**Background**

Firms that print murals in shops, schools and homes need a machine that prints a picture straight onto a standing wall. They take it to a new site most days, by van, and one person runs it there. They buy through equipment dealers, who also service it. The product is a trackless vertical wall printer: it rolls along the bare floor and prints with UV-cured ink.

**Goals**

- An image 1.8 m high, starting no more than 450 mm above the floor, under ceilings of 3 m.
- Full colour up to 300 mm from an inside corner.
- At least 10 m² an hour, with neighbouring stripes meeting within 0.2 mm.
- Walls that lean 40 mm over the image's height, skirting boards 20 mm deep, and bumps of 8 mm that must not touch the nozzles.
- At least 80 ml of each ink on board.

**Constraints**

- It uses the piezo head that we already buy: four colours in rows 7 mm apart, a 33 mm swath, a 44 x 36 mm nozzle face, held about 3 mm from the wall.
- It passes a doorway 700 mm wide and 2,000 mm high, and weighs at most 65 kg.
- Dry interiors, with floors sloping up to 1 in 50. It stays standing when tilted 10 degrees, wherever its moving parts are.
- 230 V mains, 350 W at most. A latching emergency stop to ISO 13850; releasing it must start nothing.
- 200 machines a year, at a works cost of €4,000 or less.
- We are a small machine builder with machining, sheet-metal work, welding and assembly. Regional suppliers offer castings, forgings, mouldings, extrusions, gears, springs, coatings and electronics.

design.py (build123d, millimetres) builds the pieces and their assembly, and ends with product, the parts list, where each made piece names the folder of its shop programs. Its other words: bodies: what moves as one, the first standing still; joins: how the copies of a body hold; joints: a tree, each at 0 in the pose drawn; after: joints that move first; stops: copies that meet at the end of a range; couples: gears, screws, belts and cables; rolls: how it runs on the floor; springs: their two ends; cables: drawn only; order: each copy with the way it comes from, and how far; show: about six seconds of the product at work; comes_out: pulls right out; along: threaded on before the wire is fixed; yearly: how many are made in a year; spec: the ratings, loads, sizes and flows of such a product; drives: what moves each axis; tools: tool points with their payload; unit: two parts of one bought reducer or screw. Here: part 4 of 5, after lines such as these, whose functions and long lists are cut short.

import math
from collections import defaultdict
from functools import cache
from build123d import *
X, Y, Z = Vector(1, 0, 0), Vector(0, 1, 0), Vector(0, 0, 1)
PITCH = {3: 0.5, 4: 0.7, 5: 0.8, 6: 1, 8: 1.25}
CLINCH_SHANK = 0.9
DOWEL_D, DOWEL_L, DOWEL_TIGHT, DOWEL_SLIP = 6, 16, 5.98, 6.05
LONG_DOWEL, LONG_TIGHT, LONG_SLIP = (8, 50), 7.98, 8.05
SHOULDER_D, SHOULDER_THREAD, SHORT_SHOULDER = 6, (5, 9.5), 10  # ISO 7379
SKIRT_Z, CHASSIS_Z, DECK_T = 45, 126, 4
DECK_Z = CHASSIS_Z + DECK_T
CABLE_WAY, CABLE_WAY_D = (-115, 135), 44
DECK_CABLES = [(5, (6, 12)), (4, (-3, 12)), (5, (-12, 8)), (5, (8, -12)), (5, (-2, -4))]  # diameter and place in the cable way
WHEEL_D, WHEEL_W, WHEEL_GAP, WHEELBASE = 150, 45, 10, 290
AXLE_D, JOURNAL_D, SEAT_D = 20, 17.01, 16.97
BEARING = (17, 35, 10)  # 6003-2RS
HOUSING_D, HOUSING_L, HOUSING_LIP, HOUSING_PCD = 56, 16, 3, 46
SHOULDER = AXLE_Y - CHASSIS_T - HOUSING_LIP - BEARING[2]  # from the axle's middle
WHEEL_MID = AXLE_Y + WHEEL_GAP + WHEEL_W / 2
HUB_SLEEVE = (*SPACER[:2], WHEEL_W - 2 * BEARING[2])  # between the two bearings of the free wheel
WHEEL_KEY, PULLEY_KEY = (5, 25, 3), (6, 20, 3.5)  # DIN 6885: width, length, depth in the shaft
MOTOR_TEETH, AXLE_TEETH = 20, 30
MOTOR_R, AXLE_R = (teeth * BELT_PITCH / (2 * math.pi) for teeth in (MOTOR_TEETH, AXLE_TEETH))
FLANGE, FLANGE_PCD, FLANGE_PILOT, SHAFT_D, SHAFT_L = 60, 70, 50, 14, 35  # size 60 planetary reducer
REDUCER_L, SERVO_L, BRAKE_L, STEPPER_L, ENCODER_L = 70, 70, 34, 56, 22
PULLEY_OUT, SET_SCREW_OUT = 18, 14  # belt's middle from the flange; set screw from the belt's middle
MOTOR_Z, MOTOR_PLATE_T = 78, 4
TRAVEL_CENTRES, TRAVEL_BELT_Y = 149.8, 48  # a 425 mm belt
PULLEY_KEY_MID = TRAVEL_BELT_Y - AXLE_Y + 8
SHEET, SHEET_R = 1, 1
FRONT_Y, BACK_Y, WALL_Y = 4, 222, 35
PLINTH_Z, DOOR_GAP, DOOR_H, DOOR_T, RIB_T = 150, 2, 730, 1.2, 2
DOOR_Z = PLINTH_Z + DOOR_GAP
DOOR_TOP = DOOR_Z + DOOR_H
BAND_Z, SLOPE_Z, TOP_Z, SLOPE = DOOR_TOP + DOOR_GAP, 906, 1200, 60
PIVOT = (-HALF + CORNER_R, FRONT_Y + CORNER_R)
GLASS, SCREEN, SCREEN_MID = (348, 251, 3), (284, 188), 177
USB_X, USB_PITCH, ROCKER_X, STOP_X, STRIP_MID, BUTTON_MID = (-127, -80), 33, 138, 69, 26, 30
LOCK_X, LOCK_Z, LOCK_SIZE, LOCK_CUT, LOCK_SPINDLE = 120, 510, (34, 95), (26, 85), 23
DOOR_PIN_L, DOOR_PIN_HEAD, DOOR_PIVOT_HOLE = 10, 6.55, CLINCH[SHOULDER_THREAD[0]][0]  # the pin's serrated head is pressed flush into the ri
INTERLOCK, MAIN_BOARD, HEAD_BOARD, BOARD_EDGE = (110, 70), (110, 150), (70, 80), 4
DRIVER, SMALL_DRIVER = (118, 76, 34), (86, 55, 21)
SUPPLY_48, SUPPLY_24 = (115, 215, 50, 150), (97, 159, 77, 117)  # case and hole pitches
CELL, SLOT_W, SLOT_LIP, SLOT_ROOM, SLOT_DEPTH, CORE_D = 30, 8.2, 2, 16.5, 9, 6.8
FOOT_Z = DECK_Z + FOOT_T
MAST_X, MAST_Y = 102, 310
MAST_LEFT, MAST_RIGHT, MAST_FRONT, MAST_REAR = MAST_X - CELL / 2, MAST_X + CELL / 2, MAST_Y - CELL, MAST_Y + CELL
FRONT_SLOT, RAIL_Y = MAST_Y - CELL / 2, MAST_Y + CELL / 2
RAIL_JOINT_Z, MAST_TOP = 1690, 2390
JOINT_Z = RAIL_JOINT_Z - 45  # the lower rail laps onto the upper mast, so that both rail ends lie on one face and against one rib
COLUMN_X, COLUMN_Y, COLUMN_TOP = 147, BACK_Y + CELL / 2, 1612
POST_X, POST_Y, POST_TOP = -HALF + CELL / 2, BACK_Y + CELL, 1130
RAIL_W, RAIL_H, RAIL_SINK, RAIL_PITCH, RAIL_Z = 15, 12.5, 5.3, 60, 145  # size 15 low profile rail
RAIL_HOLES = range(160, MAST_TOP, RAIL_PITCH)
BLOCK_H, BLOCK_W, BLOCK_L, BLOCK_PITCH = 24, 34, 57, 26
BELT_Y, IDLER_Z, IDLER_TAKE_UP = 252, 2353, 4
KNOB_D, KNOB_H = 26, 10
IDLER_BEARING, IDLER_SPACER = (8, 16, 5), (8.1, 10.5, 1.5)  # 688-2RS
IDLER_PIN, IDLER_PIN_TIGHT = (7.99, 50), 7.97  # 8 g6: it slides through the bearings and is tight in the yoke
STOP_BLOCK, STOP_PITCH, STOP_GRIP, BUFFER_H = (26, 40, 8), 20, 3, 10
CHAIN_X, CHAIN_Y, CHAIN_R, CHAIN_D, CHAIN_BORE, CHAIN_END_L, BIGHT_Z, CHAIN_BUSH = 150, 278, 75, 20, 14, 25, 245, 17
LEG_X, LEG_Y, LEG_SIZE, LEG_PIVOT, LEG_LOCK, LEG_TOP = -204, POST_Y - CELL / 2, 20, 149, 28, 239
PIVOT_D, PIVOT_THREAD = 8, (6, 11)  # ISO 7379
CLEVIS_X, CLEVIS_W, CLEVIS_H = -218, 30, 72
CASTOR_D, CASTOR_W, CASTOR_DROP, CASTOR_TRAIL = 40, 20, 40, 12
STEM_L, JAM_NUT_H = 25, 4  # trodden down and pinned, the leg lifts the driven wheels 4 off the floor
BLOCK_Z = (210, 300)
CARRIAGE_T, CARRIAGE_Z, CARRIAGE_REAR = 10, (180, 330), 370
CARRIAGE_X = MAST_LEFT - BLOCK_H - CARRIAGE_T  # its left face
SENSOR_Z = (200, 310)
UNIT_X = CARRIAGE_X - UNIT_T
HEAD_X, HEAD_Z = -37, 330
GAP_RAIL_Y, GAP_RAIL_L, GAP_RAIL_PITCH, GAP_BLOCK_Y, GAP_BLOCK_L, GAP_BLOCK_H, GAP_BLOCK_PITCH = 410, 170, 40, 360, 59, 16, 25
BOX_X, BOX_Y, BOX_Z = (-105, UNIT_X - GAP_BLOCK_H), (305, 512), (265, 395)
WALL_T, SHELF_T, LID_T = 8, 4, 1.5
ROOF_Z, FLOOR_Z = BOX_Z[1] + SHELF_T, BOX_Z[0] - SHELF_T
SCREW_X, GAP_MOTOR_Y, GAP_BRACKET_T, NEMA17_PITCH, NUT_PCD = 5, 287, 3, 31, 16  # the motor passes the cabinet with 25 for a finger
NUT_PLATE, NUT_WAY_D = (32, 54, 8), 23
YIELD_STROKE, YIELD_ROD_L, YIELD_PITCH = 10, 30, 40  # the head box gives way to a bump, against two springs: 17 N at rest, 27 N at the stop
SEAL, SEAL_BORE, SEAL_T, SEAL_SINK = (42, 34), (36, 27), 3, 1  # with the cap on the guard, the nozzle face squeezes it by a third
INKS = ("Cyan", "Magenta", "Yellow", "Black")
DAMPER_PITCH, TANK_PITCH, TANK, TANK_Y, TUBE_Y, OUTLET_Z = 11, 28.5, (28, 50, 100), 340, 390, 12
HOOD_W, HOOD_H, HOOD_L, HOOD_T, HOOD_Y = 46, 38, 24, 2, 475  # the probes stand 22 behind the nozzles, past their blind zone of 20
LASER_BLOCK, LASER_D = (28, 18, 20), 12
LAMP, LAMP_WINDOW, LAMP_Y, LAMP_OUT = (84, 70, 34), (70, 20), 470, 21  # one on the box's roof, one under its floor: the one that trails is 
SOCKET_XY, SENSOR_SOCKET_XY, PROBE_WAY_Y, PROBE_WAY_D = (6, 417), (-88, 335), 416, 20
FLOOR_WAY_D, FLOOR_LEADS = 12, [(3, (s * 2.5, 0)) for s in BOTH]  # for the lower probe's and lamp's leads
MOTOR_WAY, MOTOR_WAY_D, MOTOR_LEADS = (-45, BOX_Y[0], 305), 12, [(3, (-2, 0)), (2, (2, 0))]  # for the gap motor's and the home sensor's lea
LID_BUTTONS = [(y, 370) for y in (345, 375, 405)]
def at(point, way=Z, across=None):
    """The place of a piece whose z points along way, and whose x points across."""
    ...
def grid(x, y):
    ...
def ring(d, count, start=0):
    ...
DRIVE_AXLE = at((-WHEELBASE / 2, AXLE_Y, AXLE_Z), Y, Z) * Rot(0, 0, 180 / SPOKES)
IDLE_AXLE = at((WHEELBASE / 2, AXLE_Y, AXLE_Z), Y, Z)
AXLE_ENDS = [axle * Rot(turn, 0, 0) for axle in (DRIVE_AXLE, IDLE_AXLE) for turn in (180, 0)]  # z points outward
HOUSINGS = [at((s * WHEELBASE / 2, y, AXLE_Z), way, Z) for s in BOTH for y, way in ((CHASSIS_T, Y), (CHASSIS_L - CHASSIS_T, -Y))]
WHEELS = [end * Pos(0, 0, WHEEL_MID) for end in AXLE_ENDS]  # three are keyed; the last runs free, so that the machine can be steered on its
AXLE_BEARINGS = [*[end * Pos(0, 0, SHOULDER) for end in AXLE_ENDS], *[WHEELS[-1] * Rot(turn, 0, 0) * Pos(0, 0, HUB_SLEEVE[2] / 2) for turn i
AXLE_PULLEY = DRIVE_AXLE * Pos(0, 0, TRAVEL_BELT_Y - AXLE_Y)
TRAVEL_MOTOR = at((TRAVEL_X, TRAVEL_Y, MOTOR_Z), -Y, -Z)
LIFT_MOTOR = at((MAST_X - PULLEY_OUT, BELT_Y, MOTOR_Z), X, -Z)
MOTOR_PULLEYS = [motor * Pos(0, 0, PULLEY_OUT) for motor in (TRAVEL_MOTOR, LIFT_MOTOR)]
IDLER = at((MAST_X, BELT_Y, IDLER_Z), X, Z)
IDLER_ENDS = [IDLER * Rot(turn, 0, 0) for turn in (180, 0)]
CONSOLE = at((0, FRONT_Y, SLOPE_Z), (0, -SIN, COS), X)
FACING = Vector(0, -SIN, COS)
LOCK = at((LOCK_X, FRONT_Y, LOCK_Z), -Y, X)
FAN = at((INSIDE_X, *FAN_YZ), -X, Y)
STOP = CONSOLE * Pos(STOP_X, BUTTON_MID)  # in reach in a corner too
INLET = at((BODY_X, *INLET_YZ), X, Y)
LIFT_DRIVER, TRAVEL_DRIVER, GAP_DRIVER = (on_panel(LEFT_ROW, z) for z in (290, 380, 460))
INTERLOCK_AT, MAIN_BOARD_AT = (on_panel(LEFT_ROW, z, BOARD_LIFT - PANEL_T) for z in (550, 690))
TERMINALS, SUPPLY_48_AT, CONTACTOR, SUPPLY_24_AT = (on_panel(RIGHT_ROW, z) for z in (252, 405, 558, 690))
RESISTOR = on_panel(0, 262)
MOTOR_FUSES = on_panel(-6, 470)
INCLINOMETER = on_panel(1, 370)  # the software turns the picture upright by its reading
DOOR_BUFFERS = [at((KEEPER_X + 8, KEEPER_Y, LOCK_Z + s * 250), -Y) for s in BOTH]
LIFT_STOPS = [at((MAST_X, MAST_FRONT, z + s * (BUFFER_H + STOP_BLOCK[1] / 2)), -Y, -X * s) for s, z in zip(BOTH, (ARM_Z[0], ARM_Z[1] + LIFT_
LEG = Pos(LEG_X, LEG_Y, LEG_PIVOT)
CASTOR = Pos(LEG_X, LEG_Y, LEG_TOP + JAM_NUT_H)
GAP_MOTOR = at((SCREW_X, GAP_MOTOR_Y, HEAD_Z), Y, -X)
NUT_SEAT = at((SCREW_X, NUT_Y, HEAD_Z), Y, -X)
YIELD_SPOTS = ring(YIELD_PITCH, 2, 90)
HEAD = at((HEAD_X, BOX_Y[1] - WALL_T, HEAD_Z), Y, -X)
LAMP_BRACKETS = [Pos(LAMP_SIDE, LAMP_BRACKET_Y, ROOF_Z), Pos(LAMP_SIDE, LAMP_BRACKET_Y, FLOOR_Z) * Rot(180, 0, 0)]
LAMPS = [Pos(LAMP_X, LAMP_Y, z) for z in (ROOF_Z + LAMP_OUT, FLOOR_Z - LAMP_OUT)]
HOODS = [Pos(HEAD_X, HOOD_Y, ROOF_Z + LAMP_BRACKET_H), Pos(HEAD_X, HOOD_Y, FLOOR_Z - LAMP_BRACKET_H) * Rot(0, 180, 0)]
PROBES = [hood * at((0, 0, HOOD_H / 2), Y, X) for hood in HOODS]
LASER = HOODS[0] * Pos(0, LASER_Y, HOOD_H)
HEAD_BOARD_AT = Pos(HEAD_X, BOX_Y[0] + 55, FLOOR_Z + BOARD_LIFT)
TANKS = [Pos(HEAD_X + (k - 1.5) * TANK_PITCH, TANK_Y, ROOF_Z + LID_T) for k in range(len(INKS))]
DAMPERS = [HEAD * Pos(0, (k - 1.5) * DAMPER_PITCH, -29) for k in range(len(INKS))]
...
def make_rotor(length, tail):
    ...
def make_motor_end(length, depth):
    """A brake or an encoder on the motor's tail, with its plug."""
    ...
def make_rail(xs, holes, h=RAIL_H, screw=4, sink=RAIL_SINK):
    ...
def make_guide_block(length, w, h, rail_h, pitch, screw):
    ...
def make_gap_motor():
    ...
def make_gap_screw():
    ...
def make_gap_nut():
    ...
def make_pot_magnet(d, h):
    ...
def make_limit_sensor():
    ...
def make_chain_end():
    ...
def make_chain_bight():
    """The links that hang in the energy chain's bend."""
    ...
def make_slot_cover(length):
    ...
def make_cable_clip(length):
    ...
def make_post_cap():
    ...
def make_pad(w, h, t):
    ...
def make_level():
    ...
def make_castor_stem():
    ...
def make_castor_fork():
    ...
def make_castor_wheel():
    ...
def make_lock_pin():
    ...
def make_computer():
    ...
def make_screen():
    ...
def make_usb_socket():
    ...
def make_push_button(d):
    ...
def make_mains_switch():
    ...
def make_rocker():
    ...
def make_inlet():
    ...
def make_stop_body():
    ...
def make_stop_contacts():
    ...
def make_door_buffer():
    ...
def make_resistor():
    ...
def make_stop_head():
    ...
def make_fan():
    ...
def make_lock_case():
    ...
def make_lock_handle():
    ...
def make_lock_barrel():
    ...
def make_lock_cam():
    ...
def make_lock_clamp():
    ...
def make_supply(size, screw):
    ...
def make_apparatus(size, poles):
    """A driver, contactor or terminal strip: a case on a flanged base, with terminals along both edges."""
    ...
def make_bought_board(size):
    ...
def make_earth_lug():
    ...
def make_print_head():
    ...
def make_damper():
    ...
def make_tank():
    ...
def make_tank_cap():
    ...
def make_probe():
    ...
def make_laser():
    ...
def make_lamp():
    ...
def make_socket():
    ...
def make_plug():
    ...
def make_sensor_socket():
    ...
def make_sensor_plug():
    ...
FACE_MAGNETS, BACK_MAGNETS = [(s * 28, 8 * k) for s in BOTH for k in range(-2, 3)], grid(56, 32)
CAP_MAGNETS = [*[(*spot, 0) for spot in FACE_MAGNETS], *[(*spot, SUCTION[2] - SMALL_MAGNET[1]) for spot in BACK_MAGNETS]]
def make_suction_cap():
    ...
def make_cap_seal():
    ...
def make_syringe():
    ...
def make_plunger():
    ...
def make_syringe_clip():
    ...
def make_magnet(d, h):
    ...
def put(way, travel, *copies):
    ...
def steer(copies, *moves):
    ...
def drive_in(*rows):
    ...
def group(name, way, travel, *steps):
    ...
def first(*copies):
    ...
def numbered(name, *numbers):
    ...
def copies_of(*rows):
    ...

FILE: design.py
def cabinet_order():
    magnets = numbered("Cap magnet", *range(1, len(CAP_MAGNETS) + 1))
    return [
        {"group": "door", "steps": [
            first("Door-1"), *group("lower rib", -Z, 20, first("Door rib-1"), put(Z, 20, "Door pin-1"), put(-Z, 20, *EARTH_STUDS[1].copies)), *group("upper rib", Z, 20, first("Door rib-2"), *drive_in(DOOR_NUT)),
            put(Z, 20, "Earth lug-5"), *drive_in(EARTH_NUTS[1]),
            put(-Y, 50, "Lock case-1", "Lock handle-1", "Lock barrel-1"), put(Y, 30, "Lock clamp-1", "Lock cam-1"), *drive_in(LOCK_SCREW, CAM_SCREW)]},
        {"group": "cabinet", "steps": [
            first("Cabinet body-1"), put(-Y, 70, *numbered("Sill", 1, 2)), put(-Y, 20, *numbered("Door buffer", 1, 2)), steer(DOOR_BUFFER_NUTS.copies, Y * 12, -X * 40, -Y * 100),
            *drive_in(*WALL_NUTS), put(Y, 20, *copies_of(PANEL_STANDOFFS, EARTH_STUDS[0])), put(Z, 10, "Top grommet-1"),
            put(-X, 30, "Fan-1"), *drive_in(FAN_SCREWS, FAN_NUTS), put(X, 40, "Mains inlet-1"),
            put(-Y, 20, *numbered("Earth lug", 1, 2, 3, 4)), *drive_in(EARTH_NUTS[0])]},
        steer(["@cabinet"], Z * 30, -Y * 300), steer(CABINET_BOLTS.copies[:2], Z * 36, X * 40, -Y * 200), steer(CABINET_BOLTS.copies[2:], Z * 36, -X * 40, -Y * 200),
        steer(BACK_SCREWS.copies[:2], -Y * 30, X * 40, -Y * 200), put(-Y, 30, *BACK_SCREWS.copies[2:]), put(Z, 15, "Deck grommet-1"),
        {"group": "electrics", "steps": [
            first("Electrical plate-1"), put(Y, 20, *copies_of(BOARD_STANDOFFS, APPARATUS_NUTS)), put(-Y, 20, "Motor supply-1", "Logic supply-1"), *drive_in(SUPPLY_48_SCREWS, SUPPLY_24_SCREWS),
            put(-Y, 20, "Lift driver-1", "Travel driver-1", "Gap driver-1", "Braking resistor-1", "Contactor-1", "Mains terminals-1", "Motor fuses-1", "Inclinometer-1", "Main board-1", "Interlock board-1"), *drive_in(APPARATUS_SCREWS, BOARD_SCREWS)]},
        steer(["@electrics"], -Y * 10, -X * 7, -Y * 230), *drive_in(PANEL_SCREWS), steer(["Plinth-1"], Z * 22, -Y * 70), *drive_in(*PLINTH_SCREWS),
        # leaning forward, the door is stood on its pin; it is swung in under the upper sill, and takes its pivot from above
        put(Z, 10, "Door washer-1"), {**steer(["@door"], Z * 12, -Y * 80), "turn": {"at": [0, PIVOT[1] - 6, DOOR_Z], "axis": X, "angle": 3}}, put(Z, 30, "Short shoulder screw-3"),
        *group("console", FACING, 80,
               first("Console-1"), put(FACING, 20, *EARTH_STUDS[2].copies), put(-FACING, 20, "Earth lug-6"), *drive_in(EARTH_NUTS[2]),
               put(FACING, 50, "Panel computer-1", "Screen-1"), *drive_in(COMPUTER_NUTS), put(-FACING, 20, *numbered("USB socket", 1, 2)), *drive_in(USB_SCREWS),
               put(FACING, 30, "Start button-1"), put(-FACING, 30, "Start button nut-1"), put(FACING, 35, "Mains switch-1", "Rocker-1"),
               put(FACING, 60, "Stop button-1", "Stop head-1"), put(-FACING, 60, "Stop nut-1"), put(-FACING, 30, "Stop contacts-1")),
        *drive_in(*CONSOLE_SCREWS), put(Y, 20, *numbered("Syringe clip", 1, 2)), put(-Z, 120, "Syringe-1", "Syringe plunger-1"),
        *group("suction cap", Y, 20, first("Suction cap-1"), put(Y, 10, "Cap seal-1", *magnets[:len(FACE_MAGNETS)]), put(-Y, 10, *magnets[len(FACE_MAGNETS):])),
    ]


# ---------------------------------------------------------------- parts list

def made(material, finish, *names):
    return {name: {"folder": name.lower().replace(" ", "_"), "material": material, "finish": finish} for name in names}

def bought(name, material, finish, grams, *threads):
    return {"bought": name, "material": material, "finish": finish, "grams": grams, **({"threads": list(threads)} if threads else {})}


def thread(d, z0, z1, spot=(0, 0), male=False, pitch=None):
    return {"male": male, "d": d, "pitch": pitch or PITCH[d], "from": [*spot, z0], "to": [*spot, z1]}


def threads(d, z0, z1, spots, male=False):
    return [thread(d, z0, z1, spot, male) for spot in spots]


WHITE, BLUE, NAVY, CHASSIS_BLUE = "#e6e9ec paint", "#0552e6 paint", "#0c2ba6 paint", "#075db8 paint"
MADE = {
    **made("mild steel S235", CHASSIS_BLUE, "Chassis"),
    **made("mild steel S235", "zinc steel", "Travel bracket", "Lift motor plate", "Foot bracket", "Column cap", "Chain arm", "Gap bracket", "Idler yoke"),
    **made("mild steel S235", "blackened steel", "Transport leg"),
    **made("steel DC01", WHITE, "Cabinet body", "Sill", "Door", "Door rib"),
    **made("steel DC01", BLUE, "Console"),
    **made("steel DC01", NAVY, "Plinth"),
    **made("steel C45", "zinc steel", "Axle"),
    **made("free-cutting steel 11SMnPb30", "blackened steel", "Wheel cap", "Wheel spacer", "Hub sleeve"),
    **made("spring steel", "zinc steel", "Yield spring"),
    **made("acetal (POM)", "white plastic", "Nut plate"),
    **made("stainless steel 430", "stainless steel", "Nozzle guard"),  # ferritic, so that the suction cap's magnets hold on it
    **made("stainless steel 304", "stainless steel", "Probe hood"),
    **made("aluminium A356", "aluminium", "Wheel hub", "Free hub"),
    **made("TPU", "#dc0a0a plastic", "Tread"),
    **made("aluminium 6063-T6", "aluminium", "Lower mast", "Upper mast", "Column", "Post"),
    **made("aluminium 6061-T6", "aluminium", "Left bearer", "Right bearer", "Bearing housing", "Mast foot", "Top bracket", "Carriage plate", "Belt arm", "Belt clamp", "Unit plate",
           "Slide plate", "Back plate", "Head plate", "Laser block", "Stop block"),
    **made("aluminium 6061-T6", "#8c8e90 paint", "Clevis"),
    **made("aluminium 5052-H32", "aluminium", "Deck", "Joint plate", "Splice plate", "Electrical plate", "Lamp bracket", "Tank strap"),
    **made("aluminium 5052-H32", CHASSIS_BLUE, "Box roof", "Box floor", "Box lid"),
    **made("aluminium 5052-H32", "black paint", "Tank rack"),
    **made("FR4", "green plastic", "Interlock board"),
}

STANDARDS = {"Cap screw": "ISO4762", "Button screw": "ISO7380", "Countersunk screw": "ISO10642", "Set screw": "ISO4026", "Nut": "ISO4032", "Clinch nut": "CLINCH", "Standoff": "STANDOFF", "Stud": "STUD"}
SERVO = "servo motor 48 V 200 W 0.64 N m with 24 V spring brake, encoder and planetary gearbox 5:1"
STEPPER = "closed-loop stepper motor NEMA 23, 48 V, 1.2 N m, with encoder and planetary gearbox 20:1"
LEAD_SCREW = "lead screw stepper motor 17 x 40, Tr8 x 2, 150 long, nut with tapped flange"
LIFT_GUIDE = "profile rail 15, low, 1545 long"
GAP_GUIDE = "profile rail and carriage miniature 15, long, 170 long, 6.37 kN"
SWIVEL_CASTOR = "swivel castor 40 x 20, stem M8 x 25, 35 kg"
PANEL_PC = "panel computer with 13.3 inch touchscreen, 24 V 25 W"
FLUSH_LOCK = "flush cabinet lock 34 x 95 with handle and key barrel"
ROCKER_SWITCH = "lit rocker switch, cut-out 28.5 x 22, 2-pole, 16 A, 230 V"
STOP_BUTTON = "emergency stop button 22 mm, 30 mm head, twist release, 2 NC"
MAGNETIC_SENSOR = "magnetic limit sensor 24 V, 26 x 12 x 10"
PRIMING_SYRINGE = "syringe 30 ml, Luer tip"
BOUGHT = {
    **{name: {"bought": f"{STANDARDS[kind]} {size}", "finish": "stainless steel" if "ISO" in STANDARDS[kind] else "zinc steel"} for name in PLACES for kind, size in [name.rsplit(" ", 1)] if kind in STANDARDS},
    **{f"Slot nut M{d}": bought(f"T-slot nut for profile 30, slot 8, M{d}, drop-in with ball, steel", "mild steel", "zinc steel", 8.5, thread(d, 1.2, -5.7)) for d in (4, 5)},
    "Hand screw M6x16": bought("star knob 25 with stud M6 x 16", "steel", "black plastic", 11, thread(6, 0, -16, male=True)),
    "Dowel": {"bought": "ISO2338 6x16"},
    "Long dowel": {"bought": "ISO2338 8x50"},
    **{f"{size} shoulder screw": bought(f"shoulder screw 6 x {length}, M5, ISO 7379", "steel", "blackened steel", grams, thread(5, 0, -SHOULDER_THREAD[1], male=True))
       for size, length, grams in (("Short", SHORT_SHOULDER, 5.9), ("Long", YIELD_ROD_L, 10.4))},
    "Wave washer": {**bought("wave spring washer for a 35 bearing, 34.6 x 29 x 0.4, 60 N", "spring steel", "bright steel", 0.9), "flexible": True},
    "Tension knob": bought("knurled thumb nut M6, 26 x 10", "steel", "blackened steel", 37, thread(6, 0, KNOB_H)),
    "Lock nut": {"bought": "ISO7040 M6"},
    "Jam nut": {"bought": "ISO4035 M8"},
    **{f"{where} bearing {ring_}": {"bought": f"BEARING {number}"} for where, number in (("Axle", 6003), ("Idler", 688)) for ring_ in ("inner", "outer")},
    "Wheel key": bought("parallel key DIN6885 A 5 x 5 x 25, steel C45", "steel C45", "bright steel", 4.7),
    "Pulley key": bought("parallel key DIN6885 A 6 x 6 x 20, steel C45", "steel C45", "bright steel", 5.3),
    "Motor pulley": bought("timing pulley HTD 5M, 20 teeth, 15 mm belt, bore 14, keyway", "aluminium 6061", "aluminium", 36, {"male": False, "d": 4, "pitch": 0.7, "from": [9.3, 0, SET_SCREW_OUT], "to": [13, 0, SET_SCREW_OUT]}),
    "Axle pulley": bought("timing pulley HTD 5M, 30 teeth, 15 mm belt, bore 20, keyway", "aluminium 6061", "aluminium", 86, {"male": False, "d": 4, "pitch": 0.7, "from": [12.8, 0, SET_SCREW_OUT], "to": [18, 0, SET_SCREW_OUT]}),
    "Idler": bought("toothed idler pulley HTD 5M, 20 teeth, 15 mm belt, for two 688 bearings", "aluminium 6061", "aluminium", 27),
    "Idler pin": bought("precision shaft 8 g6 x 50, hardened and ground, ends chamfered", "steel", "bright steel", 20),
    "Idler spacer": bought("shim ring 8.1 x 10.5 x 1.5", "steel", "zinc steel", 0.4),
    "Travel belt": {**bought("timing belt HTD 5M, 15 wide, endless, 425 long, 85 teeth", "rubber", "black rubber", 21), "flexible": True},
    "Lift belt": {**bought("timing belt HTD 5M, 15 wide, steel cords, open, 4650 long", "rubber", "black rubber", 280), "flexible": True},
    "Lift reducer": bought(SERVO, "steel", "aluminium", 780, *threads(5, 0, -10, ring(FLANGE_PCD, 4, 45))),
    "Lift output shaft": bought(SERVO, "steel", "ground steel", 270),
    "Lift motor": bought(SERVO, "steel", "black paint", 750),
    "Lift rotor": bought(SERVO, "steel", "ground steel", 250),
    "Lift brake": bought(SERVO, "steel", "dark grey paint", 400),
    "Lift encoder": bought(SERVO, "pa6", "black plastic", 80),
    "Travel reducer": bought(STEPPER, "steel", "aluminium", 900, *threads(5, 0, -10, ring(FLANGE_PCD, 4, 45))),
    "Travel output shaft": bought(STEPPER, "steel", "ground steel", 270),
    "Travel motor": bought(STEPPER, "steel", "black paint", 520),
    "Travel rotor": bought(STEPPER, "steel", "ground steel", 190),
    "Travel encoder": bought(STEPPER, "pa6", "black plastic", 80),
    "Gap motor": bought(LEAD_SCREW, "steel", "black paint", 230, *threads(3, 0, -4.5, grid(NEMA17_PITCH, NEMA17_PITCH))),
    "Gap screw": bought(LEAD_SCREW, "stainless steel 304", "rolled steel", 95, thread(8, 3, 150, male=True, pitch=2)),
    "Gap nut": bought(LEAD_SCREW, "brass", "brass", 14, thread(8, -5, 10, pitch=2), *threads(3, 0, -3.5, ring(NUT_PCD, 4))),
    "Lower rail": bought(LIFT_GUIDE, "bearing steel", "ground steel", 1930),
    "Upper rail": bought("profile rail 15, low, 700 long, matched for a butt joint", "bearing steel", "ground steel", 875),
    "Lift block": bought("ball carriage for profile rail 15, low, 7.8 kN", "bearing steel", "ground steel", 150, *threads(4, BLOCK_H, BLOCK_H - 6, grid(BLOCK_PITCH, BLOCK_PITCH))),
    "Gap rail": bought(GAP_GUIDE, "bearing steel", "ground steel", 180),
    "Gap block": bought(GAP_GUIDE, "bearing steel", "ground steel", 92, *threads(3, GAP_BLOCK_H, GAP_BLOCK_H - 4.5, grid(GAP_BLOCK_PITCH, GAP_BLOCK_PITCH))),
    "Buffer": bought("self-adhesive rubber pad 26 x 8 x 10", "rubber", "black rubber", 2.5),
    "Limit magnet": bought("pot magnet 16 x 6, screw hole M4", "steel", "blackened steel", 7),
    "Limit sensor": bought(MAGNETIC_SENSOR, "pa6", "black plastic", 8),
    "Home sensor": bought(MAGNETIC_SENSOR, "pa6", "black plastic", 8),
    "Home magnet": {"bought": "MAGNET 6x8"},
    "Crash sensor": bought(MAGNETIC_SENSOR, "pa6", "black plastic", 8),
    "Crash magnet": {"bought": "MAGNET 4x2"},
    "Post cap": bought("end cap for profile 30 x 60, with two pegs", "pa6", "grey plastic", 6),
    "Belt pad": bought("self-adhesive rubber pad 16 x 26 x 2", "rubber", "black rubber", 1),
    "Chain end": bought("end bracket with strain relief bush for energy chain 20 x 20", "pa6", "black plastic", 16, *threads(4, 0, -8, [(-15, 0), (15, 0)])),
    "Chain bight": bought("energy chain 20 x 20, 14 x 14 inside, R75, 1650 long", "pa6", "black plastic", 300),
    "Slot cover": {**bought("cover strip for slot 8, 400 long", "PVC", "#c4c6ca plastic", 7), "flexible": True},
    "Cable clip": {**bought("cable clip for slot 8, cable 9 to 10, 28 long", "PVC", "#58a6cc plastic", 1.5), "flexible": True},
    "Spirit level": bought("bull's-eye spirit level 32, self-adhesive", "acrylic", "#b8e04a plastic", 8),
    "Castor stem": bought(SWIVEL_CASTOR, "steel", "chrome", 55, thread(8, 0, -STEM_L, male=True)),
    "Castor fork": bought(SWIVEL_CASTOR, "steel", "chrome", 42),
    "Castor wheel": bought(SWIVEL_CASTOR, "pa6", "#e07a14 plastic", 26),
    "Leg pivot": bought("shoulder screw 8 x 30, M6, ISO 7379", "steel", "stainless steel", 19, thread(6, 0, -11, male=True)),
    "Lock pin": bought("detent pin 6 x 30 with button head", "stainless steel", "stainless steel", 12),
    "Door pin": bought("self-clinching pilot pin 6 x 10", "stainless steel", "stainless steel", 2.2),
    "Door buffer": bought("conical rubber door stop 15 x 30, 40 Shore A, with stud M4 x 10", "rubber", "black rubber", 6, thread(4, 0, -10, male=True)),
    "Door washer": bought("nylon washer 6.4 x 12 x 2", "pa6", "white plastic", 0.2),
    "Panel computer": bought(PANEL_PC, "aluminium", "#26282c plastic", 1700, *threads(4, -1, -8, COMPUTER_STUDS, True)),
    "Screen": bought(PANEL_PC, "glass", "#5d7788 plastic", 270),
    "USB socket": bought("USB A panel socket with lead, 5 V", "PVC", "#6f86b4 plastic", 12, *threads(3, 0, -7, ring(USB_PITCH, 2))),
    "Start button": bought("panel push button 19 mm, momentary, 5 A", "stainless steel", "stainless steel", 20, thread(19, 0, -14, male=True, pitch=1)),
    "Start button nut": bought("panel nut M19 x 1", "brass", "zinc steel", 4, thread(19, 0, 3, pitch=1)),
    "Jog button": bought("panel push button 12 mm, momentary, 2 A", "stainless steel", "stainless steel", 8, thread(12, 0, -14, male=True, pitch=0.75)),
    "Jog button nut": bought("panel nut M12 x 0.75", "brass", "zinc steel", 1.2, thread(12, 0, 2.5, pitch=0.75)),
    "Mains switch": bought(ROCKER_SWITCH, "pa66", "black plastic", 11),
    "Rocker": bought(ROCKER_SWITCH, "pc", "red plastic", 4),
    "Mains inlet": bought("IEC appliance inlet C14, 10 A, with 4 A fuse, snap-in, 1 mm panel", "pa6", "black plastic", 17),
    "Stop button": bought(STOP_BUTTON, "pa6", "yellow plastic", 14, thread(22, 0, -13, male=True, pitch=1.5)),
    "Stop head": bought(STOP_BUTTON, "pa6", "red plastic", 9),
    "Stop nut": bought("fixing ring M22 x 1.5", "pa6", "grey plastic", 4, thread(22, 0, 6, pitch=1.5)),
    "Stop contacts": bought(STOP_BUTTON, "pa6", "grey plastic", 28),
    "Fan": bought("axial fan 80 x 80 x 25, 24 V 2 W", "pbt", "black plastic", 80),
    "Lock case": bought(FLUSH_LOCK, "zinc", "chrome", 120, thread(4, -19.5, -9, (0, -15))),
    "Lock handle": bought(FLUSH_LOCK, "zinc", "chrome", 50, thread(4, -CAM_DEPTH - 2.8, 9 - CAM_DEPTH, (0, LOCK_SPINDLE))),
    "Lock barrel": bought(FLUSH_LOCK, "zinc", "#123060 plastic", 4),
    "Lock cam": bought("lock cam 50 with lead-in, square 7", "steel", "zinc steel", 23),
    "Lock clamp": bought("rear clamp for flush cabinet lock", "steel", "zinc steel", 32),
    "Motor supply": bought("switch-mode power supply 230 V to 48 V 350 W, 7.3 A, cased", "aluminium", "aluminium", 760, *threads(4, 0, 4, grid(*SUPPLY_48[2:]))),
    "Logic supply": bought("switch-mode power supply 230 V to 24 V 150 W, 6.5 A, cased", "aluminium", "aluminium", 480, *threads(3, 0, 2, grid(*SUPPLY_24[2:]))),
    "Lift driver": bought("servo driver 48 V, 6 A, 18 A peak, with brake output and braking chopper", "aluminium", "black paint", 300),
    "Braking resistor": bought("aluminium-clad braking resistor 30 ohm, rated 50 W", "aluminium", "#c8a23c paint", 32),
    "Travel driver": bought("closed-loop stepper driver 48 V, 5 A", "aluminium", "black paint", 280),
    "Gap driver": bought("stepper driver 48 V, 2.2 A", "aluminium", "black paint", 110),
    "Contactor": bought("mini contactor, 3 poles and a mirror contact, 20 A at 48 V DC, coil 24 V 3 W", "pa6", "light grey plastic", 220),
    "Mains terminals": bought("covered terminal strip, 6 poles, 15 A 250 V", "pa6", "grey plastic", 45),
    "Motor fuses": bought("fuse terminal block, 3 poles, 60 V DC, with slow fuses 6.3 A, 2.5 A and 1 A", "pa6", "grey plastic", 45),
    "Main board": bought("printer main board 24 V 10 W, USB, three step outputs", "FR4", "green plastic", 130),
    "Inclinometer": bought("two-axis inclinometer 24 V, 0.05 degrees, 50 x 30 x 15", "pa6", "black plastic", 30),
    "Carriage board": bought("head driver board 24 V 20 W with 42 V converter", "FR4", "green plastic", 55),
    "Earth lug": bought("ring terminal M4, 1.5 mm2", "copper", "zinc steel", 1),
    "Top grommet": bought("strain relief bushing, hole 15.9 x 14.3, round cord 9.2", "pa6", "black plastic", 3),
    "Deck grommet": bought("slit strain relief grommet for a 44 mm hole, five cables", "rubber", "black rubber", 15),
    "Back grommet": bought("slit strain relief grommet for a 12 mm hole, two cables", "rubber", "black rubber", 2),
    "Floor grommet": bought("slit strain relief grommet for a 12 mm hole in a 4 mm panel, two cables", "rubber", "black rubber", 1.3),
    "Roof grommet": bought("rubber grommet for a 20 mm hole, 20 x 15, 4 mm panel", "rubber", "black rubber", 2.3),
    "Print head": bought("piezo print head, 4 channels, 33 mm swath, 42 V", "pa6", "black plastic", 95),
    "Damper": bought("ink damper with self-sealing pressure valve and tube nut", "PP", "white plastic", 9),
    "Ink tank": bought("smoked UV ink tank 100 ml with outlet", "HDPE", "dark grey plastic", 28, thread(20, TANK[2] + 1, TANK[2] + 10, male=True, pitch=2.5)),
    **{f"{ink} cap": bought(f"vented tank cap 20, {ink.lower()}", "PP", f"{colour} plastic", 2.5, thread(20, 2, 10, pitch=2.5)) for ink, colour in zip(INKS, ("#10a8e0", "#d81868", "#f0dc20", "#181818"))},
    "Probe": bought("ultrasonic distance sensor M18 x 1, 20 to 150 mm, 24 V", "brass", "chrome", 40, thread(18, -24, 23, male=True, pitch=1)),
    "Probe nut": bought("sensor nut M18 x 1", "brass", "chrome", 8, thread(18, 0, 4, pitch=1)),
    "Line laser": bought("red line laser module 12 x 35, 5 V 1 mW", "brass", "black paint", 14),
    "UV lamp": bought("air-cooled UV LED lamp 395 nm, 24 V 40 W", "aluminium", "black paint", 280, *[{"male": False, "d": 4, "pitch": 0.7, "from": [LAMP[0] / 2, y, 0], "to": [LAMP[0] / 2 - 8, y, 0]} for y in LAMP_HOLES]),
    "Unit socket": bought("GX20 aviation panel socket, 12 pins, 5 A", "zinc", "chrome", 15, thread(20, -10, 0, male=True, pitch=1), thread(20, 2, 9, male=True, pitch=1)),
    "Socket nut": bought("panel nut M20 x 1", "brass", "zinc steel", 4, thread(20, 0, 3, pitch=1)),
    "Unit plug": bought("GX20 aviation plug, 12 contacts, 10 mm cable, 5 A", "zinc", "chrome", 30, thread(20, 3, 9, pitch=1)),
    "Sensor socket": bought("GX12 aviation panel socket, 4 pins, 5 A", "zinc", "chrome", 6, thread(12, -8, 0, male=True, pitch=1), thread(12, 2, 8, male=True, pitch=1)),
    "Sensor socket nut": bought("panel nut M12 x 1", "brass", "zinc steel", 1.2, thread(12, 0, 2.5, pitch=1)),
    "Sensor plug": bought("GX12 aviation plug, 4 contacts, 5 A", "zinc", "chrome", 14, thread(12, 3, 8, pitch=1)),
    "Suction cap": bought("magnetic suction cap for the print head, with hose nipple", "pa6", "black plastic", 42),
    "Cap seal": bought("self-adhesive seal 42 x 34 x 3, closed-cell EPDM foam", "foam", "black rubber", 0.2),
    "Syringe": bought(PRIMING_SYRINGE, "PP", "clear", 8),
    "Syringe plunger": bought(PRIMING_SYRINGE, "PP", "white plastic", 8),
    "Syringe clip": bought("self-adhesive pipe clip 24", "pa6", "black plastic", 2),
    "Cap magnet": {"bought": "MAGNET 4x2"},
}


def placed(name, maker):
    """Every copy of a fastener; its name ends in its sizes."""
    piece = maker(*map(int, name.rsplit(" M", 1)[1].split("x")))
    return [place * piece for place in PLACES[name]]


def each(piece, places):
    return [place * piece for place in places]


if __name__ == "__main__":
    rail = at((MAST_LEFT, RAIL_Y, 0), -X, Z)
    gap_rail = at((UNIT_X, GAP_RAIL_Y, HEAD_Z), -X, Y)
    flip = Rot(180, 0, 0)
    jog_buttons = [at((BOX_X[0] - LID_T, y, z), -X) for y, z in LID_BUTTONS]
    assembly = Compound(children=[
        Pos(DATUM["Chassis"]) * make_chassis(),  # Chassis-1
        Pos(DATUM["Deck"]) * make_deck(),  # Deck-1
        Pos(DATUM["Left bearer"]) * make_left_bearer(),  # Left bearer-1
        Pos(DATUM["Right bearer"]) * make_right_bearer(),  # Right bearer-1
        Pos(DATUM["Travel bracket"]) * make_travel_bracket(),  # Travel bracket-1
        Pos(DATUM["Lift motor plate"]) * make_lift_motor_plate(),  # Lift motor plate-1
        Pos(DATUM["Clevis"]) * make_clevis(),  # Clevis-1
        Pos(DATUM["Mast foot"]) * make_mast_foot(),  # Mast foot-1
        Pos(DATUM["Foot bracket"]) * make_foot_bracket(),  # Foot bracket-1
        Pos(DATUM["Joint plate"]) * make_joint_plate(),  # Joint plate-1
        Pos(DATUM["Splice plate"]) * make_splice_plate(),  # Splice plate-1
        Pos(DATUM["Column cap"]) * make_column_cap(),  # Column cap-1
        Pos(DATUM["Top bracket"]) * make_top_bracket(),  # Top bracket-1
        Pos(DATUM["Cabinet body"]) * make_cabinet_body(),  # Cabinet body-1
        Pos(DATUM["Plinth"]) * make_plinth(),  # Plinth-1
        Pos(DATUM["Door"]) * make_door(),  # Door-1
        Pos(DATUM["Electrical plate"]) * make_electrical_plate(),  # Electrical plate-1
        Pos(DATUM["Carriage plate"]) * make_carriage_plate(),  # Carriage plate-1
        Pos(DATUM["Belt arm"]) * make_belt_arm(),  # Belt arm-1
        Pos(DATUM["Belt clamp"]) * make_belt_clamp(),  # Belt clamp-1
        Pos(DATUM["Chain arm"]) * make_chain_arm(),  # Chain arm-1
        Pos(DATUM["Unit plate"]) * make_unit_plate(),  # Unit plate-1
        Pos(DATUM["Gap bracket"]) * make_gap_bracket(),  # Gap bracket-1
        Pos(DATUM["Slide plate"]) * make_slide_plate(),  # Slide plate-1
        Pos(DATUM["Back plate"]) * make_back_plate(),  # Back plate-1
        Pos(DATUM["Head plate"]) * make_head_plate(),  # Head plate-1
        Pos(DATUM["Nozzle guard"]) * make_nozzle_guard(),  # Nozzle guard-1
        Pos(DATUM["Box roof"]) * make_box_roof(),  # Box roof-1
        Pos(DATUM["Box floor"]) * make_box_floor(),  # Box floor-1
        Pos(DATUM["Box lid"]) * make_box_lid(),  # Box lid-1
        Pos(DATUM["Tank rack"]) * make_tank_rack(),  # Tank rack-1
        Pos(DATUM["Tank strap"]) * make_tank_strap(),  # Tank strap-1
        Pos(DATUM["Nut plate"]) * make_nut_plate(),  # Nut plate-1
        Pos(DATUM["Idler yoke"]) * make_idler_yoke(),  # Idler yoke-1
        *each(make_lamp_bracket(), LAMP_BRACKETS),  # Lamp bracket
        *each(make_axle(), (DRIVE_AXLE, IDLE_AXLE)),  # Axle
        *each(make_bearing_housing(), HOUSINGS),  # Bearing housing
        *each(make_bearing_ring(BEARING, True), AXLE_BEARINGS),  # Axle bearing inner
        *each(make_bearing_ring(BEARING, False), AXLE_BEARINGS),  # Axle bearing outer
        *each(make_wave_washer(), [h * Pos(0, 0, HOUSING_LIP) for h in HOUSINGS[1::2]]),  # Wave washer
        *each(make_wheel_spacer(), [end * Pos(0, 0, SHOULDER + BEARING[2]) for end in AXLE_ENDS]),  # Wheel spacer
        *each(make_key(*WHEEL_KEY[:2]), [wheel * at((BEARING[0] / 2 - WHEEL_KEY[2], 0, 0), X, Z) for wheel in WHEELS[:-1]]),  # Wheel key
        *each(make_wheel_hub(), WHEELS[:-1]),  # Wheel hub
        WHEELS[-1] * make_free_hub(),  # Free hub-1
        WHEELS[-1] * Pos(0, 0, -HUB_SLEEVE[2] / 2) * make_hub_sleeve(),  # Hub sleeve-1
        *each(make_tread(), WHEELS),  # Tread
        *each(make_wheel_cap(), [end * Pos(0, 0, WHEEL_MID + WHEEL_W / 2) for end in AXLE_ENDS]),  # Wheel cap
        DRIVE_AXLE * at((AXLE_D / 2 - PULLEY_KEY[2], 0, PULLEY_KEY_MID), X, Z) * make_key(*PULLEY_KEY[:2]),  # Pulley key-1
        AXLE_PULLEY * make_pulley(AXLE_TEETH, AXLE_D + 0.03, 36, 6, 12.5),  # Axle pulley-1
        *each(make_pulley(MOTOR_TEETH, SHAFT_D, 26, 5, 9), MOTOR_PULLEYS),  # Motor pulley
        at(AXLE_PULLEY.position, Y, MOTOR_PULLEYS[0].position - AXLE_PULLEY.position) * make_belt(AXLE_R, MOTOR_R, TRAVEL_CENTRES),  # Travel belt-1
        TRAVEL_MOTOR * make_reducer(),  # Travel reducer-1
        TRAVEL_MOTOR * make_reducer_shaft(),  # Travel output shaft-1
        TRAVEL_MOTOR * Pos(0, 0, -REDUCER_L) * make_motor(57, STEPPER_L),  # Travel motor-1
        TRAVEL_MOTOR * Pos(0, 0, -REDUCER_L) * make_rotor(STEPPER_L, 10),  # Travel rotor-1
        TRAVEL_MOTOR * Pos(0, 0, -REDUCER_L - STEPPER_L) * make_motor_end(ENCODER_L, 12),  # Travel encoder-1
        LIFT_MOTOR * make_reducer(),  # Lift reducer-1
        LIFT_MOTOR * make_reducer_shaft(),  # Lift output shaft-1
        LIFT_MOTOR * Pos(0, 0, -REDUCER_L) * make_motor(FLANGE, SERVO_L),  # Lift motor-1
        LIFT_MOTOR * Pos(0, 0, -REDUCER_L) * make_rotor(SERVO_L, BRAKE_L + 10),  # Lift rotor-1
        LIFT_MOTOR * Pos(0, 0, -REDUCER_L - SERVO_L) * make_motor_end(BRAKE_L, BRAKE_L),  # Lift brake-1
        LIFT_MOTOR * Pos(0, 0, -REDUCER_L - SERVO_L - BRAKE_L) * make_motor_end(ENCODER_L, 12),  # Lift encoder-1
        at(MOTOR_PULLEYS[1].position, X, Z) * make_belt(MOTOR_R, MOTOR_R, IDLER_Z - MOTOR_Z),  # Lift belt-1
        LEG * make_transport_leg(),  # Transport leg-1
        LEG * at((0, CLEVIS_W / 2, 0), -Y) * make_shoulder_screw(PIVOT_D, CLEVIS_W, *PIVOT_THREAD),  # Leg pivot-1
        LEG * at((0, CLEVIS_W / 2, 0), Y) * make_lock_nut(),  # Lock nut-1
        Pos(LEG_X, LEG_Y, LEG_TOP) * make_nut(8, 13, JAM_NUT_H),  # Jam nut-1
        LEG * at((0, -CLEVIS_W / 2, LEG_LOCK), -Y) * make_lock_pin(),  # Lock pin-1
        CASTOR * make_castor_stem(),  # Castor stem-1
        CASTOR * make_castor_fork(),  # Castor fork-1
        CASTOR * at((0, -CASTOR_TRAIL, CASTOR_DROP), X) * make_castor_wheel(),  # Castor wheel-1
        Pos(130, 425, DECK_Z) * make_level(),  # Spirit level-1
        Pos(*CABLE_WAY, DECK_Z) * make_grommet(CABLE_WAY_D, DECK_T, DECK_CABLES),  # Deck grommet-1
        Pos(POST_X, POST_Y, DECK_Z) * make_post(),  # Post-1
        Pos(POST_X, POST_Y, POST_TOP) * make_post_cap(),  # Post cap-1
        Pos(MAST_X, MAST_Y, FOOT_Z) * make_lower_mast(),  # Lower mast-1
        Pos(MAST_X, MAST_Y, JOINT_Z) * make_upper_mast(),  # Upper mast-1
        Pos(COLUMN_X, COLUMN_Y, FOOT_Z) * Rot(0, 0, 90) * make_column(),  # Column-1
        Pos(COLUMN_X - CELL / 2, BACK_Y, COLUMN_TOP - 402) * make_slot_cover(400),  # Slot cover-1
        Pos(COLUMN_X + CELL / 2, BACK_Y, COLUMN_TOP - 45) * make_cable_clip(28),  # Cable clip-1
        rail * make_rail((RAIL_Z, RAIL_JOINT_Z), RAIL_HOLES),  # Lower rail-1
        rail * make_rail((RAIL_JOINT_Z, MAST_TOP), RAIL_HOLES),  # Upper rail-1
        *each(make_guide_block(BLOCK_L, BLOCK_W, BLOCK_H, RAIL_H, BLOCK_PITCH, 4), [rail * Pos(z, 0, 0) for z in BLOCK_Z]),  # Lift block
        *each(make_stop_block(), LIFT_STOPS),  # Stop block
        *each(make_pad(STOP_BLOCK[0], BUFFER_H, STOP_BLOCK[2]), [stop * Pos(0, (STOP_BLOCK[1] + BUFFER_H) / 2) for stop in LIFT_STOPS]),  # Buffer
        *each(make_pot_magnet(16, 6), [at(p, -X) for p in MAGNET_SCREWS.under(3)]),  # Limit magnet
        *each(make_limit_sensor(), [at((CARRIAGE_X + CARRIAGE_T, FRONT_SLOT, z), X, Z) for z in SENSOR_Z]),  # Limit sensor
        at((MAST_X, MAST_FRONT, COLUMN_TOP + 10), -Y, X) * make_pad(16, 26, 2),  # Belt pad-1
        IDLER * make_idler(),  # Idler-1
        Pos(MAST_X, BELT_Y, MAST_TOP) * make_knob(),  # Tension knob-1

        *each(make_bearing_ring(IDLER_BEARING, True), [end * Pos(0, 0, 5) for end in IDLER_ENDS]),  # Idler bearing inner
        *each(make_bearing_ring(IDLER_BEARING, False), [end * Pos(0, 0, 5) for end in IDLER_ENDS]),  # Idler bearing outer
        *each(tube(*IDLER_SPACER), [end * Pos(0, 0, 10) for end in IDLER_ENDS]),  # Idler spacer
        *each(make_chain_end(), CHAIN_ENDS),  # Chain end
        at((CHAIN_X, CHAIN_Y + CHAIN_R, BIGHT_Z), -X, Y) * make_chain_bight(),  # Chain bight-1
        *each(make_dowel(DOWEL_D, DOWEL_L), [*[Pos(p) for p in FOOT_DOWELS], *[at(p, X) for p in (*GAP_STOPS, YIELD_STOP)]]),  # Dowel
        *each(make_dowel(*LONG_DOWEL), [Pos(p) for p in JOINT_DOWELS]),  # Long dowel
        IDLER * Pos(0, 0, -IDLER_PIN[1] / 2) * make_dowel(*IDLER_PIN),  # Idler pin-1
        *each(make_shoulder_screw(SHOULDER_D, SHORT_SHOULDER, *SHOULDER_THREAD), [*[at(p, -X) for p in HANGERS], Pos(*DOOR_NUT.under(CLINCH_SHANK))]),  # Short shoulder screw
        *each(make_shoulder_screw(SHOULDER_D, YIELD_ROD_L, *SHOULDER_THREAD), [NUT_SEAT * Pos(*spot) for spot in YIELD_SPOTS]),  # Long shoulder screw
        *each(make_yield_spring(), [NUT_SEAT * Pos(*spot, NUT_PLATE[2]) for spot in YIELD_SPOTS]),  # Yield spring
        *each(make_sill(), [Pos(0, 0, z) for z in (PLINTH_Z - RIB_T, BAND_Z)]),  # Sill
        *each(make_door_rib(), [Pos(0, 0, z) for z in (DOOR_Z, DOOR_TOP - RIB_T)]),  # Door rib
        Pos(*PIVOT, DOOR_Z + RIB_T) * make_door_pin(),  # Door pin-1
        *each(make_door_buffer(), DOOR_BUFFERS),  # Door buffer
        Pos(*PIVOT, PLINTH_Z) * tube(DOOR_PIVOT_HOLE, 12, DOOR_GAP),  # Door washer-1
        LOCK * make_lock_case(),  # Lock case-1
        LOCK * make_lock_handle(),  # Lock handle-1
        LOCK * make_lock_barrel(),  # Lock barrel-1
        LOCK * make_lock_cam(),  # Lock cam-1
        LOCK * make_lock_clamp(),  # Lock clamp-1
        CONSOLE * make_console(),  # Console-1
        CONSOLE * Pos(0, SCREEN_MID) * make_computer(),  # Panel computer-1
        CONSOLE * Pos(0, SCREEN_MID) * make_screen(),  # Screen-1
        *each(make_usb_socket(), [CONSOLE * Pos(x, STRIP_MID, -SHEET) for x in USB_X]),  # USB socket
        CONSOLE * Pos(0, BUTTON_MID) * make_push_button(19),  # Start button-1
        CONSOLE * Pos(0, BUTTON_MID, -SHEET) * flip * make_nut(19, 22, 3),  # Start button nut-1
        CONSOLE * Pos(ROCKER_X, STRIP_MID) * make_mains_switch(),  # Mains switch-1
        CONSOLE * Pos(ROCKER_X, STRIP_MID) * make_rocker(),  # Rocker-1
        INLET * make_inlet(),  # Mains inlet-1
        STOP * make_stop_body(),  # Stop button-1
        STOP * make_stop_head(),  # Stop head-1
        STOP * Pos(0, 0, -SHEET) * flip * tube(22, 29, 6),  # Stop nut-1
        STOP * make_stop_contacts(),  # Stop contacts-1
        FAN * make_fan(),  # Fan-1
        SUPPLY_48_AT * make_supply(SUPPLY_48, 4),  # Motor supply-1
        SUPPLY_24_AT * make_supply(SUPPLY_24, 3),  # Logic supply-1
        LIFT_DRIVER * make_apparatus(DRIVER, 8),  # Lift driver-1
        TRAVEL_DRIVER * make_apparatus(DRIVER, 8),  # Travel driver-1
        GAP_DRIVER * make_apparatus(SMALL_DRIVER, 8),  # Gap driver-1
        RESISTOR * make_resistor(),  # Braking resistor-1
        CONTACTOR * make_apparatus(CONTACTOR_SIZE, 4),  # Contactor-1
        TERMINALS * make_apparatus(TERMINALS_SIZE, 6),  # Mains terminals-1
        MOTOR_FUSES * make_apparatus(FUSES_SIZE, 3),  # Motor fuses-1
        INCLINOMETER * make_apparatus(INCLINOMETER_SIZE, 3),  # Inclinometer-1
        MAIN_BOARD_AT * make_bought_board(MAIN_BOARD),  # Main board-1
        INTERLOCK_AT * make_interlock_board(),  # Interlock board-1
        *each(make_earth_lug(), EARTH_LUGS),  # Earth lug
        Pos(*TRUNK_XY, TOP_Z - SHEET) * make_cable_bushing(),  # Top grommet-1
        SUCTION_CAP * make_suction_cap(),  # Suction cap-1
        *each(make_magnet(*SMALL_MAGNET), [SUCTION_CAP * Pos(*spot) for spot in CAP_MAGNETS]),  # Cap magnet
        SUCTION_CAP * Pos(0, 0, SEAL_SINK) * make_cap_seal(),  # Cap seal-1
        SYRINGE * make_syringe(),  # Syringe-1
        SYRINGE * make_plunger(),  # Syringe plunger-1
        *each(make_syringe_clip(), [SYRINGE * Pos(0, 0, z) for z in (20, 80)]),  # Syringe clip
        gap_rail * make_rail(span(0, GAP_RAIL_L), GAP_RAIL_HOLES, 10, 3, 4.5),  # Gap rail-1
        gap_rail * Pos(GAP_BLOCK_Y - GAP_RAIL_Y, 0) * make_guide_block(GAP_BLOCK_L, 32, GAP_BLOCK_H, 10, GAP_BLOCK_PITCH, 3),  # Gap block-1
        at((UNIT_X, *HOME_YZ), -X, Y) * make_limit_sensor(),  # Home sensor-1
        at((BOX_X[1], *HOME_YZ), -X) * make_magnet(HOME_MAGNET_D, WALL_T),  # Home magnet-1
        CRASH_SENSOR * make_limit_sensor(),  # Crash sensor-1
        at(CRASH_MAGNET, X) * make_magnet(*SMALL_MAGNET),  # Crash magnet-1
        at((HEAD_X, PROBE_WAY_Y, FLOOR_Z), -Z, X) * make_grommet(FLOOR_WAY_D, SHELF_T, FLOOR_LEADS),  # Floor grommet-1
        at(MOTOR_WAY, -Y, X) * make_grommet(MOTOR_WAY_D, WALL_T, MOTOR_LEADS),  # Back grommet-1
        Pos(HEAD_X, PROBE_WAY_Y, ROOF_Z) * make_grommet(PROBE_WAY_D, SHELF_T, [(15, (0, 0))]),  # Roof grommet-1
        GAP_MOTOR * make_gap_motor(),  # Gap motor-1
        GAP_MOTOR * make_gap_screw(),  # Gap screw-1
        NUT_SEAT * make_gap_nut(),  # Gap nut-1
        HEAD * make_print_head(),  # Print head-1
        *each(make_damper(), DAMPERS),  # Damper
        *each(make_tank(), TANKS),  # Ink tank
        TANKS[0] * Pos(0, 0, TANK[2]) * make_tank_cap(),  # Cyan cap-1
        TANKS[1] * Pos(0, 0, TANK[2]) * make_tank_cap(),  # Magenta cap-1
        TANKS[2] * Pos(0, 0, TANK[2]) * make_tank_cap(),  # Yellow cap-1
        TANKS[3] * Pos(0, 0, TANK[2]) * make_tank_cap(),  # Black cap-1
        *each(make_probe_hood(), HOODS),  # Probe hood
        *each(make_probe(), PROBES),  # Probe
        *each(make_nut(18, 24, 4), [probe * side for probe in PROBES for side in (Pos(0, 0, HOOD_T), flip)]),  # Probe nut
        LASER * make_laser_block(),  # Laser block-1
        LASER * at((0, 0, LASER_BLOCK[2] / 2), Y) * make_laser(),  # Line laser-1
        *each(make_lamp(), LAMPS),  # UV lamp
        HEAD_BOARD_AT * make_bought_board(HEAD_BOARD),  # Carriage board-1
        SOCKET * make_socket(),  # Unit socket-1
        SOCKET * Pos(0, 0, -SHELF_T) * flip * make_nut(20, 23, 3),  # Socket nut-1
        SOCKET * make_plug(),  # Unit plug-1
        SENSOR_SOCKET * make_sensor_socket(),  # Sensor socket-1
        SENSOR_SOCKET * Pos(0, 0, -SHELF_T) * flip * make_nut(12, 14, 2.5),  # Sensor socket nut-1
        SENSOR_SOCKET * make_sensor_plug(),  # Sensor plug-1
        *each(make_push_button(12), jog_buttons),  # Jog button
        *each(make_nut(12, 14, 2.5), [place * Pos(0, 0, -LID_T) * flip for place in jog_buttons]),  # Jog button nut
        *placed("Button screw M3x4", make_button_screw),  # Button screw M3x4
        *placed("Button screw M3x6", make_button_screw),  # Button screw M3x6
        *placed("Button screw M3x8", make_button_screw),  # Button screw M3x8
        *placed("Button screw M4x5", make_button_screw),  # Button screw M4x5
        *placed("Button screw M4x6", make_button_screw),  # Button screw M4x6
        *placed("Button screw M4x10", make_button_screw),  # Button screw M4x10
        *placed("Button screw M4x30", make_button_screw),  # Button screw M4x30
        *placed("Button screw M5x8", make_button_screw),  # Button screw M5x8
        *placed("Button screw M5x10", make_button_screw),  # Button screw M5x10
        *placed("Button screw M5x12", make_button_screw),  # Button screw M5x12
        *placed("Button screw M5x14", make_button_screw),  # Button screw M5x14
        *placed("Button screw M5x16", make_button_screw),  # Button screw M5x16
        *placed("Button screw M6x16", make_button_screw),  # Button screw M6x16
        *placed("Button screw M6x45", make_button_screw),  # Button screw M6x45
        *placed("Cap screw M3x6", make_cap_screw),  # Cap screw M3x6
        *placed("Cap screw M3x10", make_cap_screw),  # Cap screw M3x10
        *placed("Cap screw M3x12", make_cap_screw),  # Cap screw M3x12
        *placed("Cap screw M3x14", make_cap_screw),  # Cap screw M3x14
        *placed("Cap screw M3x16", make_cap_screw),  # Cap screw M3x16
        *placed("Cap screw M4x8", make_cap_screw),  # Cap screw M4x8
        *placed("Cap screw M4x10", make_cap_screw),  # Cap screw M4x10
        *placed("Cap screw M4x14", make_cap_screw),  # Cap screw M4x14
        *placed("Cap screw M4x16", make_cap_screw),  # Cap screw M4x16
        *placed("Cap screw M5x10", make_cap_screw),  # Cap screw M5x10
        *placed("Cap screw M5x12", make_cap_screw),  # Cap screw M5x12
        *placed("Cap screw M5x16", make_cap_screw),  # Cap screw M5x16
        *placed("Cap screw M6x12", make_cap_screw),  # Cap screw M6x12
        *placed("Cap screw M6x16", make_cap_screw),  # Cap screw M6x16
        *placed("Cap screw M6x25", make_cap_screw),  # Cap screw M6x25
        *placed("Cap screw M6x30", make_cap_screw),  # Cap screw M6x30
        *placed("Cap screw M8x25", make_cap_screw),  # Cap screw M8x25
        *placed("Clinch nut M3", make_clinch_nut),  # Clinch nut M3
        *placed("Clinch nut M4", make_clinch_nut),  # Clinch nut M4
        *placed("Clinch nut M5", make_clinch_nut),  # Clinch nut M5
        *placed("Clinch nut M6", make_clinch_nut),  # Clinch nut M6
        *placed("Countersunk screw M8x30", make_countersunk_screw),  # Countersunk screw M8x30
        *placed("Hand screw M6x16", make_hand_screw),  # Hand screw M6x16
        *placed("Nut M4", make_nut),  # Nut M4
        *placed("Set screw M4x5", make_set_screw),  # Set screw M4x5
        *placed("Slot nut M4", make_slot_nut),  # Slot nut M4
        *placed("Slot nut M5", make_slot_nut),  # Slot nut M5
        *placed("Standoff M3x10", make_standoff),  # Standoff M3x10
        *placed("Standoff M4x10", make_standoff),  # Standoff M4x10
        *placed("Stud M4x10", make_stud),  # Stud M4x10
        *placed("Stud M6x25", make_stud),  # Stud M6x25
    ])


def axle_body(n, ends, keyed):
    return [
        f"Axle-{n}", *[f"{name}-{end}" for end in ends for name in ("Axle bearing inner", "Wheel spacer", "Wheel cap")], *copies_of(*[WHEEL_SCREWS[end - 1] for end in ends]),
        *[f"{name}-{end}" for end in keyed for name in ("Wheel key", "Wheel hub", "Tread")],
    ]


def hinge(name, moves, place, axis, base="frame", **more):
    return {"name": name, "type": "hinge", "on": base, "moves": moves, "at": place, "axis": axis, **more}


product = {
    "name": "Trackless vertical UV wall printer",
    "yearly": 200,
    "pieces": {**MADE, **BOUGHT},
    "bodies": {
        "frame": ["Chassis-1"],
        "drive axle": [*axle_body(1, (1, 2), (1, 2)), "Pulley key-1", "Axle pulley-1", *SET_SCREWS[2].copies],
        "idle axle": [*axle_body(2, (3, 4), (3,)), "Hub sleeve-1", *numbered("Axle bearing inner", 5, 6)],
        "free wheel": ["Free hub-1", "Tread-4", *numbered("Axle bearing outer", 5, 6)],
        "travel output": ["Travel output shaft-1", "Motor pulley-1", *SET_SCREWS[0].copies],
        "travel rotor": ["Travel rotor-1"],
        "lift output": ["Lift output shaft-1", "Motor pulley-2", *SET_SCREWS[1].copies],
        "lift rotor": ["Lift rotor-1"],
        "idler": ["Idler-1", *numbered("Idler bearing outer", 1, 2)],
        "carriage": [
            "Carriage plate-1", *numbered("Lift block", 1, 2), "Belt arm-1", "Belt clamp-1", "Chain arm-1", "Chain end-2", *numbered("Limit sensor", 1, 2), *numbered("Dowel", 3, 4), *numbered("Short shoulder screw", 1, 2),
            "Unit plate-1", "Gap rail-1", "Gap bracket-1", "Gap motor-1", "Home sensor-1",
            *copies_of(BLOCK_SCREWS, ARM_SCREWS, CLAMP_SCREWS, SENSOR_SCREWS, CHAIN_ARM_SCREWS, CHAIN_SCREWS[1], HAND_SCREWS, GAP_RAIL_SCREWS, HOME_SCREWS, GAP_BRACKET_SCREWS, GAP_MOTOR_SCREWS)],
        "gap screw": ["Gap screw-1"],
        "gap nut": ["Gap nut-1", "Nut plate-1", "Crash magnet-1", *GAP_NUT_SCREWS.copies],
        "head": [
            "Gap block-1", "Dowel-5", "Slide plate-1", "Back plate-1", "Head plate-1", "Nozzle guard-1", "Box roof-1", "Box floor-1", "Box lid-1", "Tank rack-1", "Tank strap-1", "Laser block-1",
            "Print head-1", "Line laser-1", "Carriage board-1", "Unit socket-1", "Socket nut-1", "Unit plug-1", "Home magnet-1", "Back grommet-1", "Roof grommet-1", *[f"{ink} cap-1" for ink in INKS],
            "Crash sensor-1", "Floor grommet-1", "Sensor socket-1", "Sensor socket nut-1", "Sensor plug-1",
            *[f"{name}-{n}" for name in ("UV lamp", "Lamp bracket", "Probe hood", "Probe", "Long shoulder screw", "Yield spring") for n in (1, 2)],
            *[f"{name}-{n + 1}" for name, count in (("Damper", 4), ("Ink tank", 4), ("Probe nut", 4), ("Jog button", 3), ("Jog button nut", 3)) for n in range(count)],
            *copies_of(CRASH_SCREWS, SLIDE_SCREWS, *END_SCREWS, ROOF_SCREWS, FLOOR_SCREWS, LID_SCREWS, HEAD_SCREWS, GUARD_SCREWS, *HOOD_SCREWS, LASER_BLOCK_SCREWS, LASER_SCREW,
                       HEAD_BOARD_SCREWS, HEAD_BOARD_STANDOFFS, RACK_SCREWS, *LAMP_BRACKET_SCREWS, *LAMP_SCREWS)],
        "bight": ["Chain bight-1"],
        "door": ["Door-1", *numbered("Door rib", 1, 2), "Lock case-1", "Lock clamp-1", "Earth lug-5", "Door pin-1", "Short shoulder screw-3", *copies_of(DOOR_NUT, LOCK_SCREW, EARTH_STUDS[1], EARTH_NUTS[1])],
        "lock handle": ["Lock handle-1", "Lock barrel-1", "Lock cam-1", *CAM_SCREW.copies],
        "leg": ["Transport leg-1", "Castor stem-1", "Jam nut-1"],  # the stem is set once, and locked
        "castor fork": ["Castor fork-1"],
        "castor wheel": ["Castor wheel-1"],
        "lock pin": ["Lock pin-1"],
    },
    "joins": [
        *[[f"Tread-{n}", f"Wheel hub-{n}", "overmould"] for n in (1, 2, 3)], ["Tread-4", "Free hub-1", "overmould"],
        *[[f"Axle bearing outer-{n}", "Free hub-1", "press"] for n in (5, 6)],
        *[[f"Axle bearing inner-{n}", f"Axle-{(n + 1) // 2}", "press"] for n in (1, 2, 3, 4)],
        *[[f"Idler bearing outer-{n}", "Idler-1", "press"] for n in (1, 2)],
        *[[f"Dowel-{n}", plate, "press"] for plate, numbers in (("Mast foot-1", (1, 2)), ("Unit plate-1", (3, 4)), ("Slide plate-1", (5,))) for n in numbers],
        *[[f"Long dowel-{n}", "Lower mast-1", "press"] for n in (1, 2)], ["Idler pin-1", "Idler yoke-1", "press"], [*YOKE_STUD.copies, "Idler yoke-1", "press"],
        ["Door pin-1", "Door rib-1", "press"], [*DOOR_NUT.copies, "Door rib-2", "press"], ["Crash magnet-1", "Nut plate-1", "press"],
        *[[copy, "Chassis-1", "press"] for copy in copies_of(FOOT_NUTS, CABINET_NUTS)],
        *[[copy, "Cabinet body-1", "press"] for copy in copies_of(*WALL_NUTS, EARTH_STUDS[0], PANEL_STANDOFFS)],
        [*EARTH_STUDS[1].copies, "Door rib-1", "press"], [*EARTH_STUDS[2].copies, "Console-1", "press"],
        *[[copy, plate, "press"] for row, plate in ((TRAVEL_BRACKET_NUTS, "Travel bracket-1"), (GUSSET_NUTS, "Column cap-1")) for copy in row.copies],
        *[[copy, "Electrical plate-1", "press"] for copy in copies_of(BOARD_STANDOFFS, APPARATUS_NUTS)],
        *[[copy, "Box floor-1", "press"] for copy in HEAD_BOARD_STANDOFFS.copies],
        *[[f"{piece}-{n}", sheet, "weld"] for piece, sheet in (("Sill", "Cabinet body-1"), ("Door rib", "Door-1")) for n in (1, 2)],  # TIG stitches
        *[[f"Damper-{n}", "Print head-1", "press"] for n in (1, 2, 3, 4)],  # each is pushed onto its spike and grips by its own O-ring
        *[[f"Ink tank-{n}", "Tank rack-1", "rests"] for n in (1, 2, 3, 4)],
        ["Mains switch-1", "Console-1", "snap"], ["Mains inlet-1", "Cabinet body-1", "snap"], ["Slot cover-1", "Column-1", "snap"], ["Cable clip-1", "Column-1", "snap"],
        ["Top grommet-1", "Cabinet body-1", "snap"], ["Deck grommet-1", "Deck-1", "snap"], ["Back grommet-1", "Back plate-1", "snap"], ["Roof grommet-1", "Box roof-1", "snap"], ["Floor grommet-1", "Box floor-1", "snap"],
        ["Belt pad-1", "Lower mast-1", "glue"], ["Post cap-1", "Post-1", "glue"], ["Spirit level-1", "Deck-1", "glue"],
        ["Home magnet-1", "Slide plate-1", "glue"], *[[f"Buffer-{n}", f"Stop block-{n}", "glue"] for n in (1, 2)],
        ["Screen-1", "Panel computer-1", "glue"],  # it comes bonded into the computer
        *[[f"Cap magnet-{n + 1}", "Suction cap-1", "glue"] for n in range(len(CAP_MAGNETS))], ["Cap seal-1", "Suction cap-1", "glue"],  # the cap comes with its magnets and seal
        *[[f"Cap magnet-{n + 1}", "Cabinet body-1", "magnet"] for n in range(len(FACE_MAGNETS), len(CAP_MAGNETS))],
        *[[f"Syringe clip-{n}", *join] for n in (1, 2) for join in (("Cabinet body-1", "glue"), ("Syringe-1", "clamp"))],
    ],
